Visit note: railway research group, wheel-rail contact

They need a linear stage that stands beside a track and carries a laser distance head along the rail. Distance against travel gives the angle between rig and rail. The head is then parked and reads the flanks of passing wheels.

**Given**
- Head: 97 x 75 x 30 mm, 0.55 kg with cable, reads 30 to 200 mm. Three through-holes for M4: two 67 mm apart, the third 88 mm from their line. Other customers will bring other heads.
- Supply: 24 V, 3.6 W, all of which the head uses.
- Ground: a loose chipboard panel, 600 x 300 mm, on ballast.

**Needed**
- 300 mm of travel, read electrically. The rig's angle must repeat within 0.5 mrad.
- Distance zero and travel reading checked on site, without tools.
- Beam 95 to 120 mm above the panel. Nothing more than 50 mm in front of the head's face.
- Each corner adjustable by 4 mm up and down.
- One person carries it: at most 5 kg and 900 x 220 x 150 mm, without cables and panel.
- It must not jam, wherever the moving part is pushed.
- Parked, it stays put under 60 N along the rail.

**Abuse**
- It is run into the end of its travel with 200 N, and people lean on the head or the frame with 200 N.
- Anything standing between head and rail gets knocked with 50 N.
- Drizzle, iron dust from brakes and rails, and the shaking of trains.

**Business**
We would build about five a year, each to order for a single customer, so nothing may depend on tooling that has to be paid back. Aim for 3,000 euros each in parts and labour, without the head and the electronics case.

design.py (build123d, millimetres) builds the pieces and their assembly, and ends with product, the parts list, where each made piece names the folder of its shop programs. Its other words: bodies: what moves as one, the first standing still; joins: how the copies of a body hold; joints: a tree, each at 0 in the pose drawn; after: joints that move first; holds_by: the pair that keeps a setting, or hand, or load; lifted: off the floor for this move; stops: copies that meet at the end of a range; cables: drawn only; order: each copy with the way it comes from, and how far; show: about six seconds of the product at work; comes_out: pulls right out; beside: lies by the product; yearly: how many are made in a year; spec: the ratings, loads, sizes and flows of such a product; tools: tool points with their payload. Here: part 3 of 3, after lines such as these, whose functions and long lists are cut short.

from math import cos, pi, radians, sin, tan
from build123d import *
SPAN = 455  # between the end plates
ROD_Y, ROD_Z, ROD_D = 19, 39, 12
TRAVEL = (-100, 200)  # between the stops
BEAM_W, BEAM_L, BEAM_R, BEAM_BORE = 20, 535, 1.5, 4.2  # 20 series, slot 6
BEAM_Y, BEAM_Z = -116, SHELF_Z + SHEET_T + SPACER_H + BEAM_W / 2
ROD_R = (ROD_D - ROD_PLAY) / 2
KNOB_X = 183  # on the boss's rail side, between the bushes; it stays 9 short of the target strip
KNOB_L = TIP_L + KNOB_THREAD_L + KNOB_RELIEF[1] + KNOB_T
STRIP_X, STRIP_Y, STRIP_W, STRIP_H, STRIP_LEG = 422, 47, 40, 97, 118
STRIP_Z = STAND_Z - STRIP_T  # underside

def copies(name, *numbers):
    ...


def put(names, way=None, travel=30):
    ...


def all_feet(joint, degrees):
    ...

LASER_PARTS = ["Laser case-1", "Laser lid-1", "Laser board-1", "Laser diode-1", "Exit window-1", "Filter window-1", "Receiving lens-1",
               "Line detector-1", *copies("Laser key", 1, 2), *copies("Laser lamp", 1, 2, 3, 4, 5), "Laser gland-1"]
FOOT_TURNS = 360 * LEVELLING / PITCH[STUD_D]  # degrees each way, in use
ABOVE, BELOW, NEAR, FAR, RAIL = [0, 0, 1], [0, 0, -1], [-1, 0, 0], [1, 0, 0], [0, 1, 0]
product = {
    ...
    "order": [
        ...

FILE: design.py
        # A dial gauge on the carriage sets the tube parallel to the travel within 0.1: sideways by the profile, whose spacer screws
        # are only snug until now and are then drawn tight from below, and in height by the eccentric seats.
        # The link screws are drawn tight at the far stop, where the plunger centres the link plate on them.
        put(copies("Coupling screw", 1, 2, 3), ABOVE),
        put(copies("Post", 1, 2, 3), ABOVE), put(LASER_PARTS, ABOVE), put([*copies("Screw sleeve", 1, 2), "Washer-3"], ABOVE),
        put([*copies("Head screw", 1, 2), "Short head screw-1"], ABOVE, 65),
        put("Target strip-1", BELOW, 110), put(copies("Large washer", 1, 2), BELOW), put(["Strip bolt-1", "Short strip bolt-1"], BELOW, 45),
        put(copies("Strip washer", 1, 2), ABOVE), put(copies("Strip nut", 1, 2), ABOVE),
        *[put(f"@foot {k}", BELOW) for k in range(1, 5)],
        put("Conduit-1", ABOVE),
        put(["Laser plug-1", "Laser plug ring-1", "Laser plug pins-1"], ABOVE),
        put(["Transducer plug-1", "Transducer plug ring-1", "Transducer plug pins-1"], ABOVE),
    ],
    "beside": ["Conduit-1"],  # it is slipped loose over the cable, which drags and bends it; it is drawn straight
    "show": [
        {"move": all_feet("lock", -FOOT_TURNS), "seconds": 0.4},
        {"move": all_feet("level", FOOT_TURNS / 2), "seconds": 0.4},
        {"move": all_feet("level", 0), "seconds": 0.4},
        {"move": {**all_feet("lock", 0), "park": 270}, "seconds": 0.4},
        {"move": {"scan": TRAVEL[0]}, "seconds": 0.8},
        {"move": {"scan": TRAVEL[1]}, "seconds": 2.4, "steady": True},
        {"move": {"scan": 0}, "seconds": 1.1},
        {"move": {"park": 0}, "seconds": 0.4},
    ],
    "spec": {"grams": 4600, "volts": 24, "watts": 3.6, "loads": [
        {"joint": "scan", "newtons": 200},  # a hand runs the carriage into a stop
        {"on": "Parking screw-1", "newtons": 200, "way": FAR, "at": [KNOB_X, ROD_Y + ROD_R + KNOB_L, ROD_Z]},  # and does so by the knob
        {"on": "Laser case-1", "newtons": 200, "way": BELOW},  # a hand leans on the head
        {"on": "Profile-1", "newtons": 200, "way": BELOW, "at": [SPAN / 2, BEAM_Y, BEAM_Z + BEAM_W / 2]},
        {"on": "Target strip-1", "newtons": 50, "way": RAIL, "at": [STRIP_X, STRIP_Y, STRIP_Z + STRIP_H]},  # a knock
    ]},
}
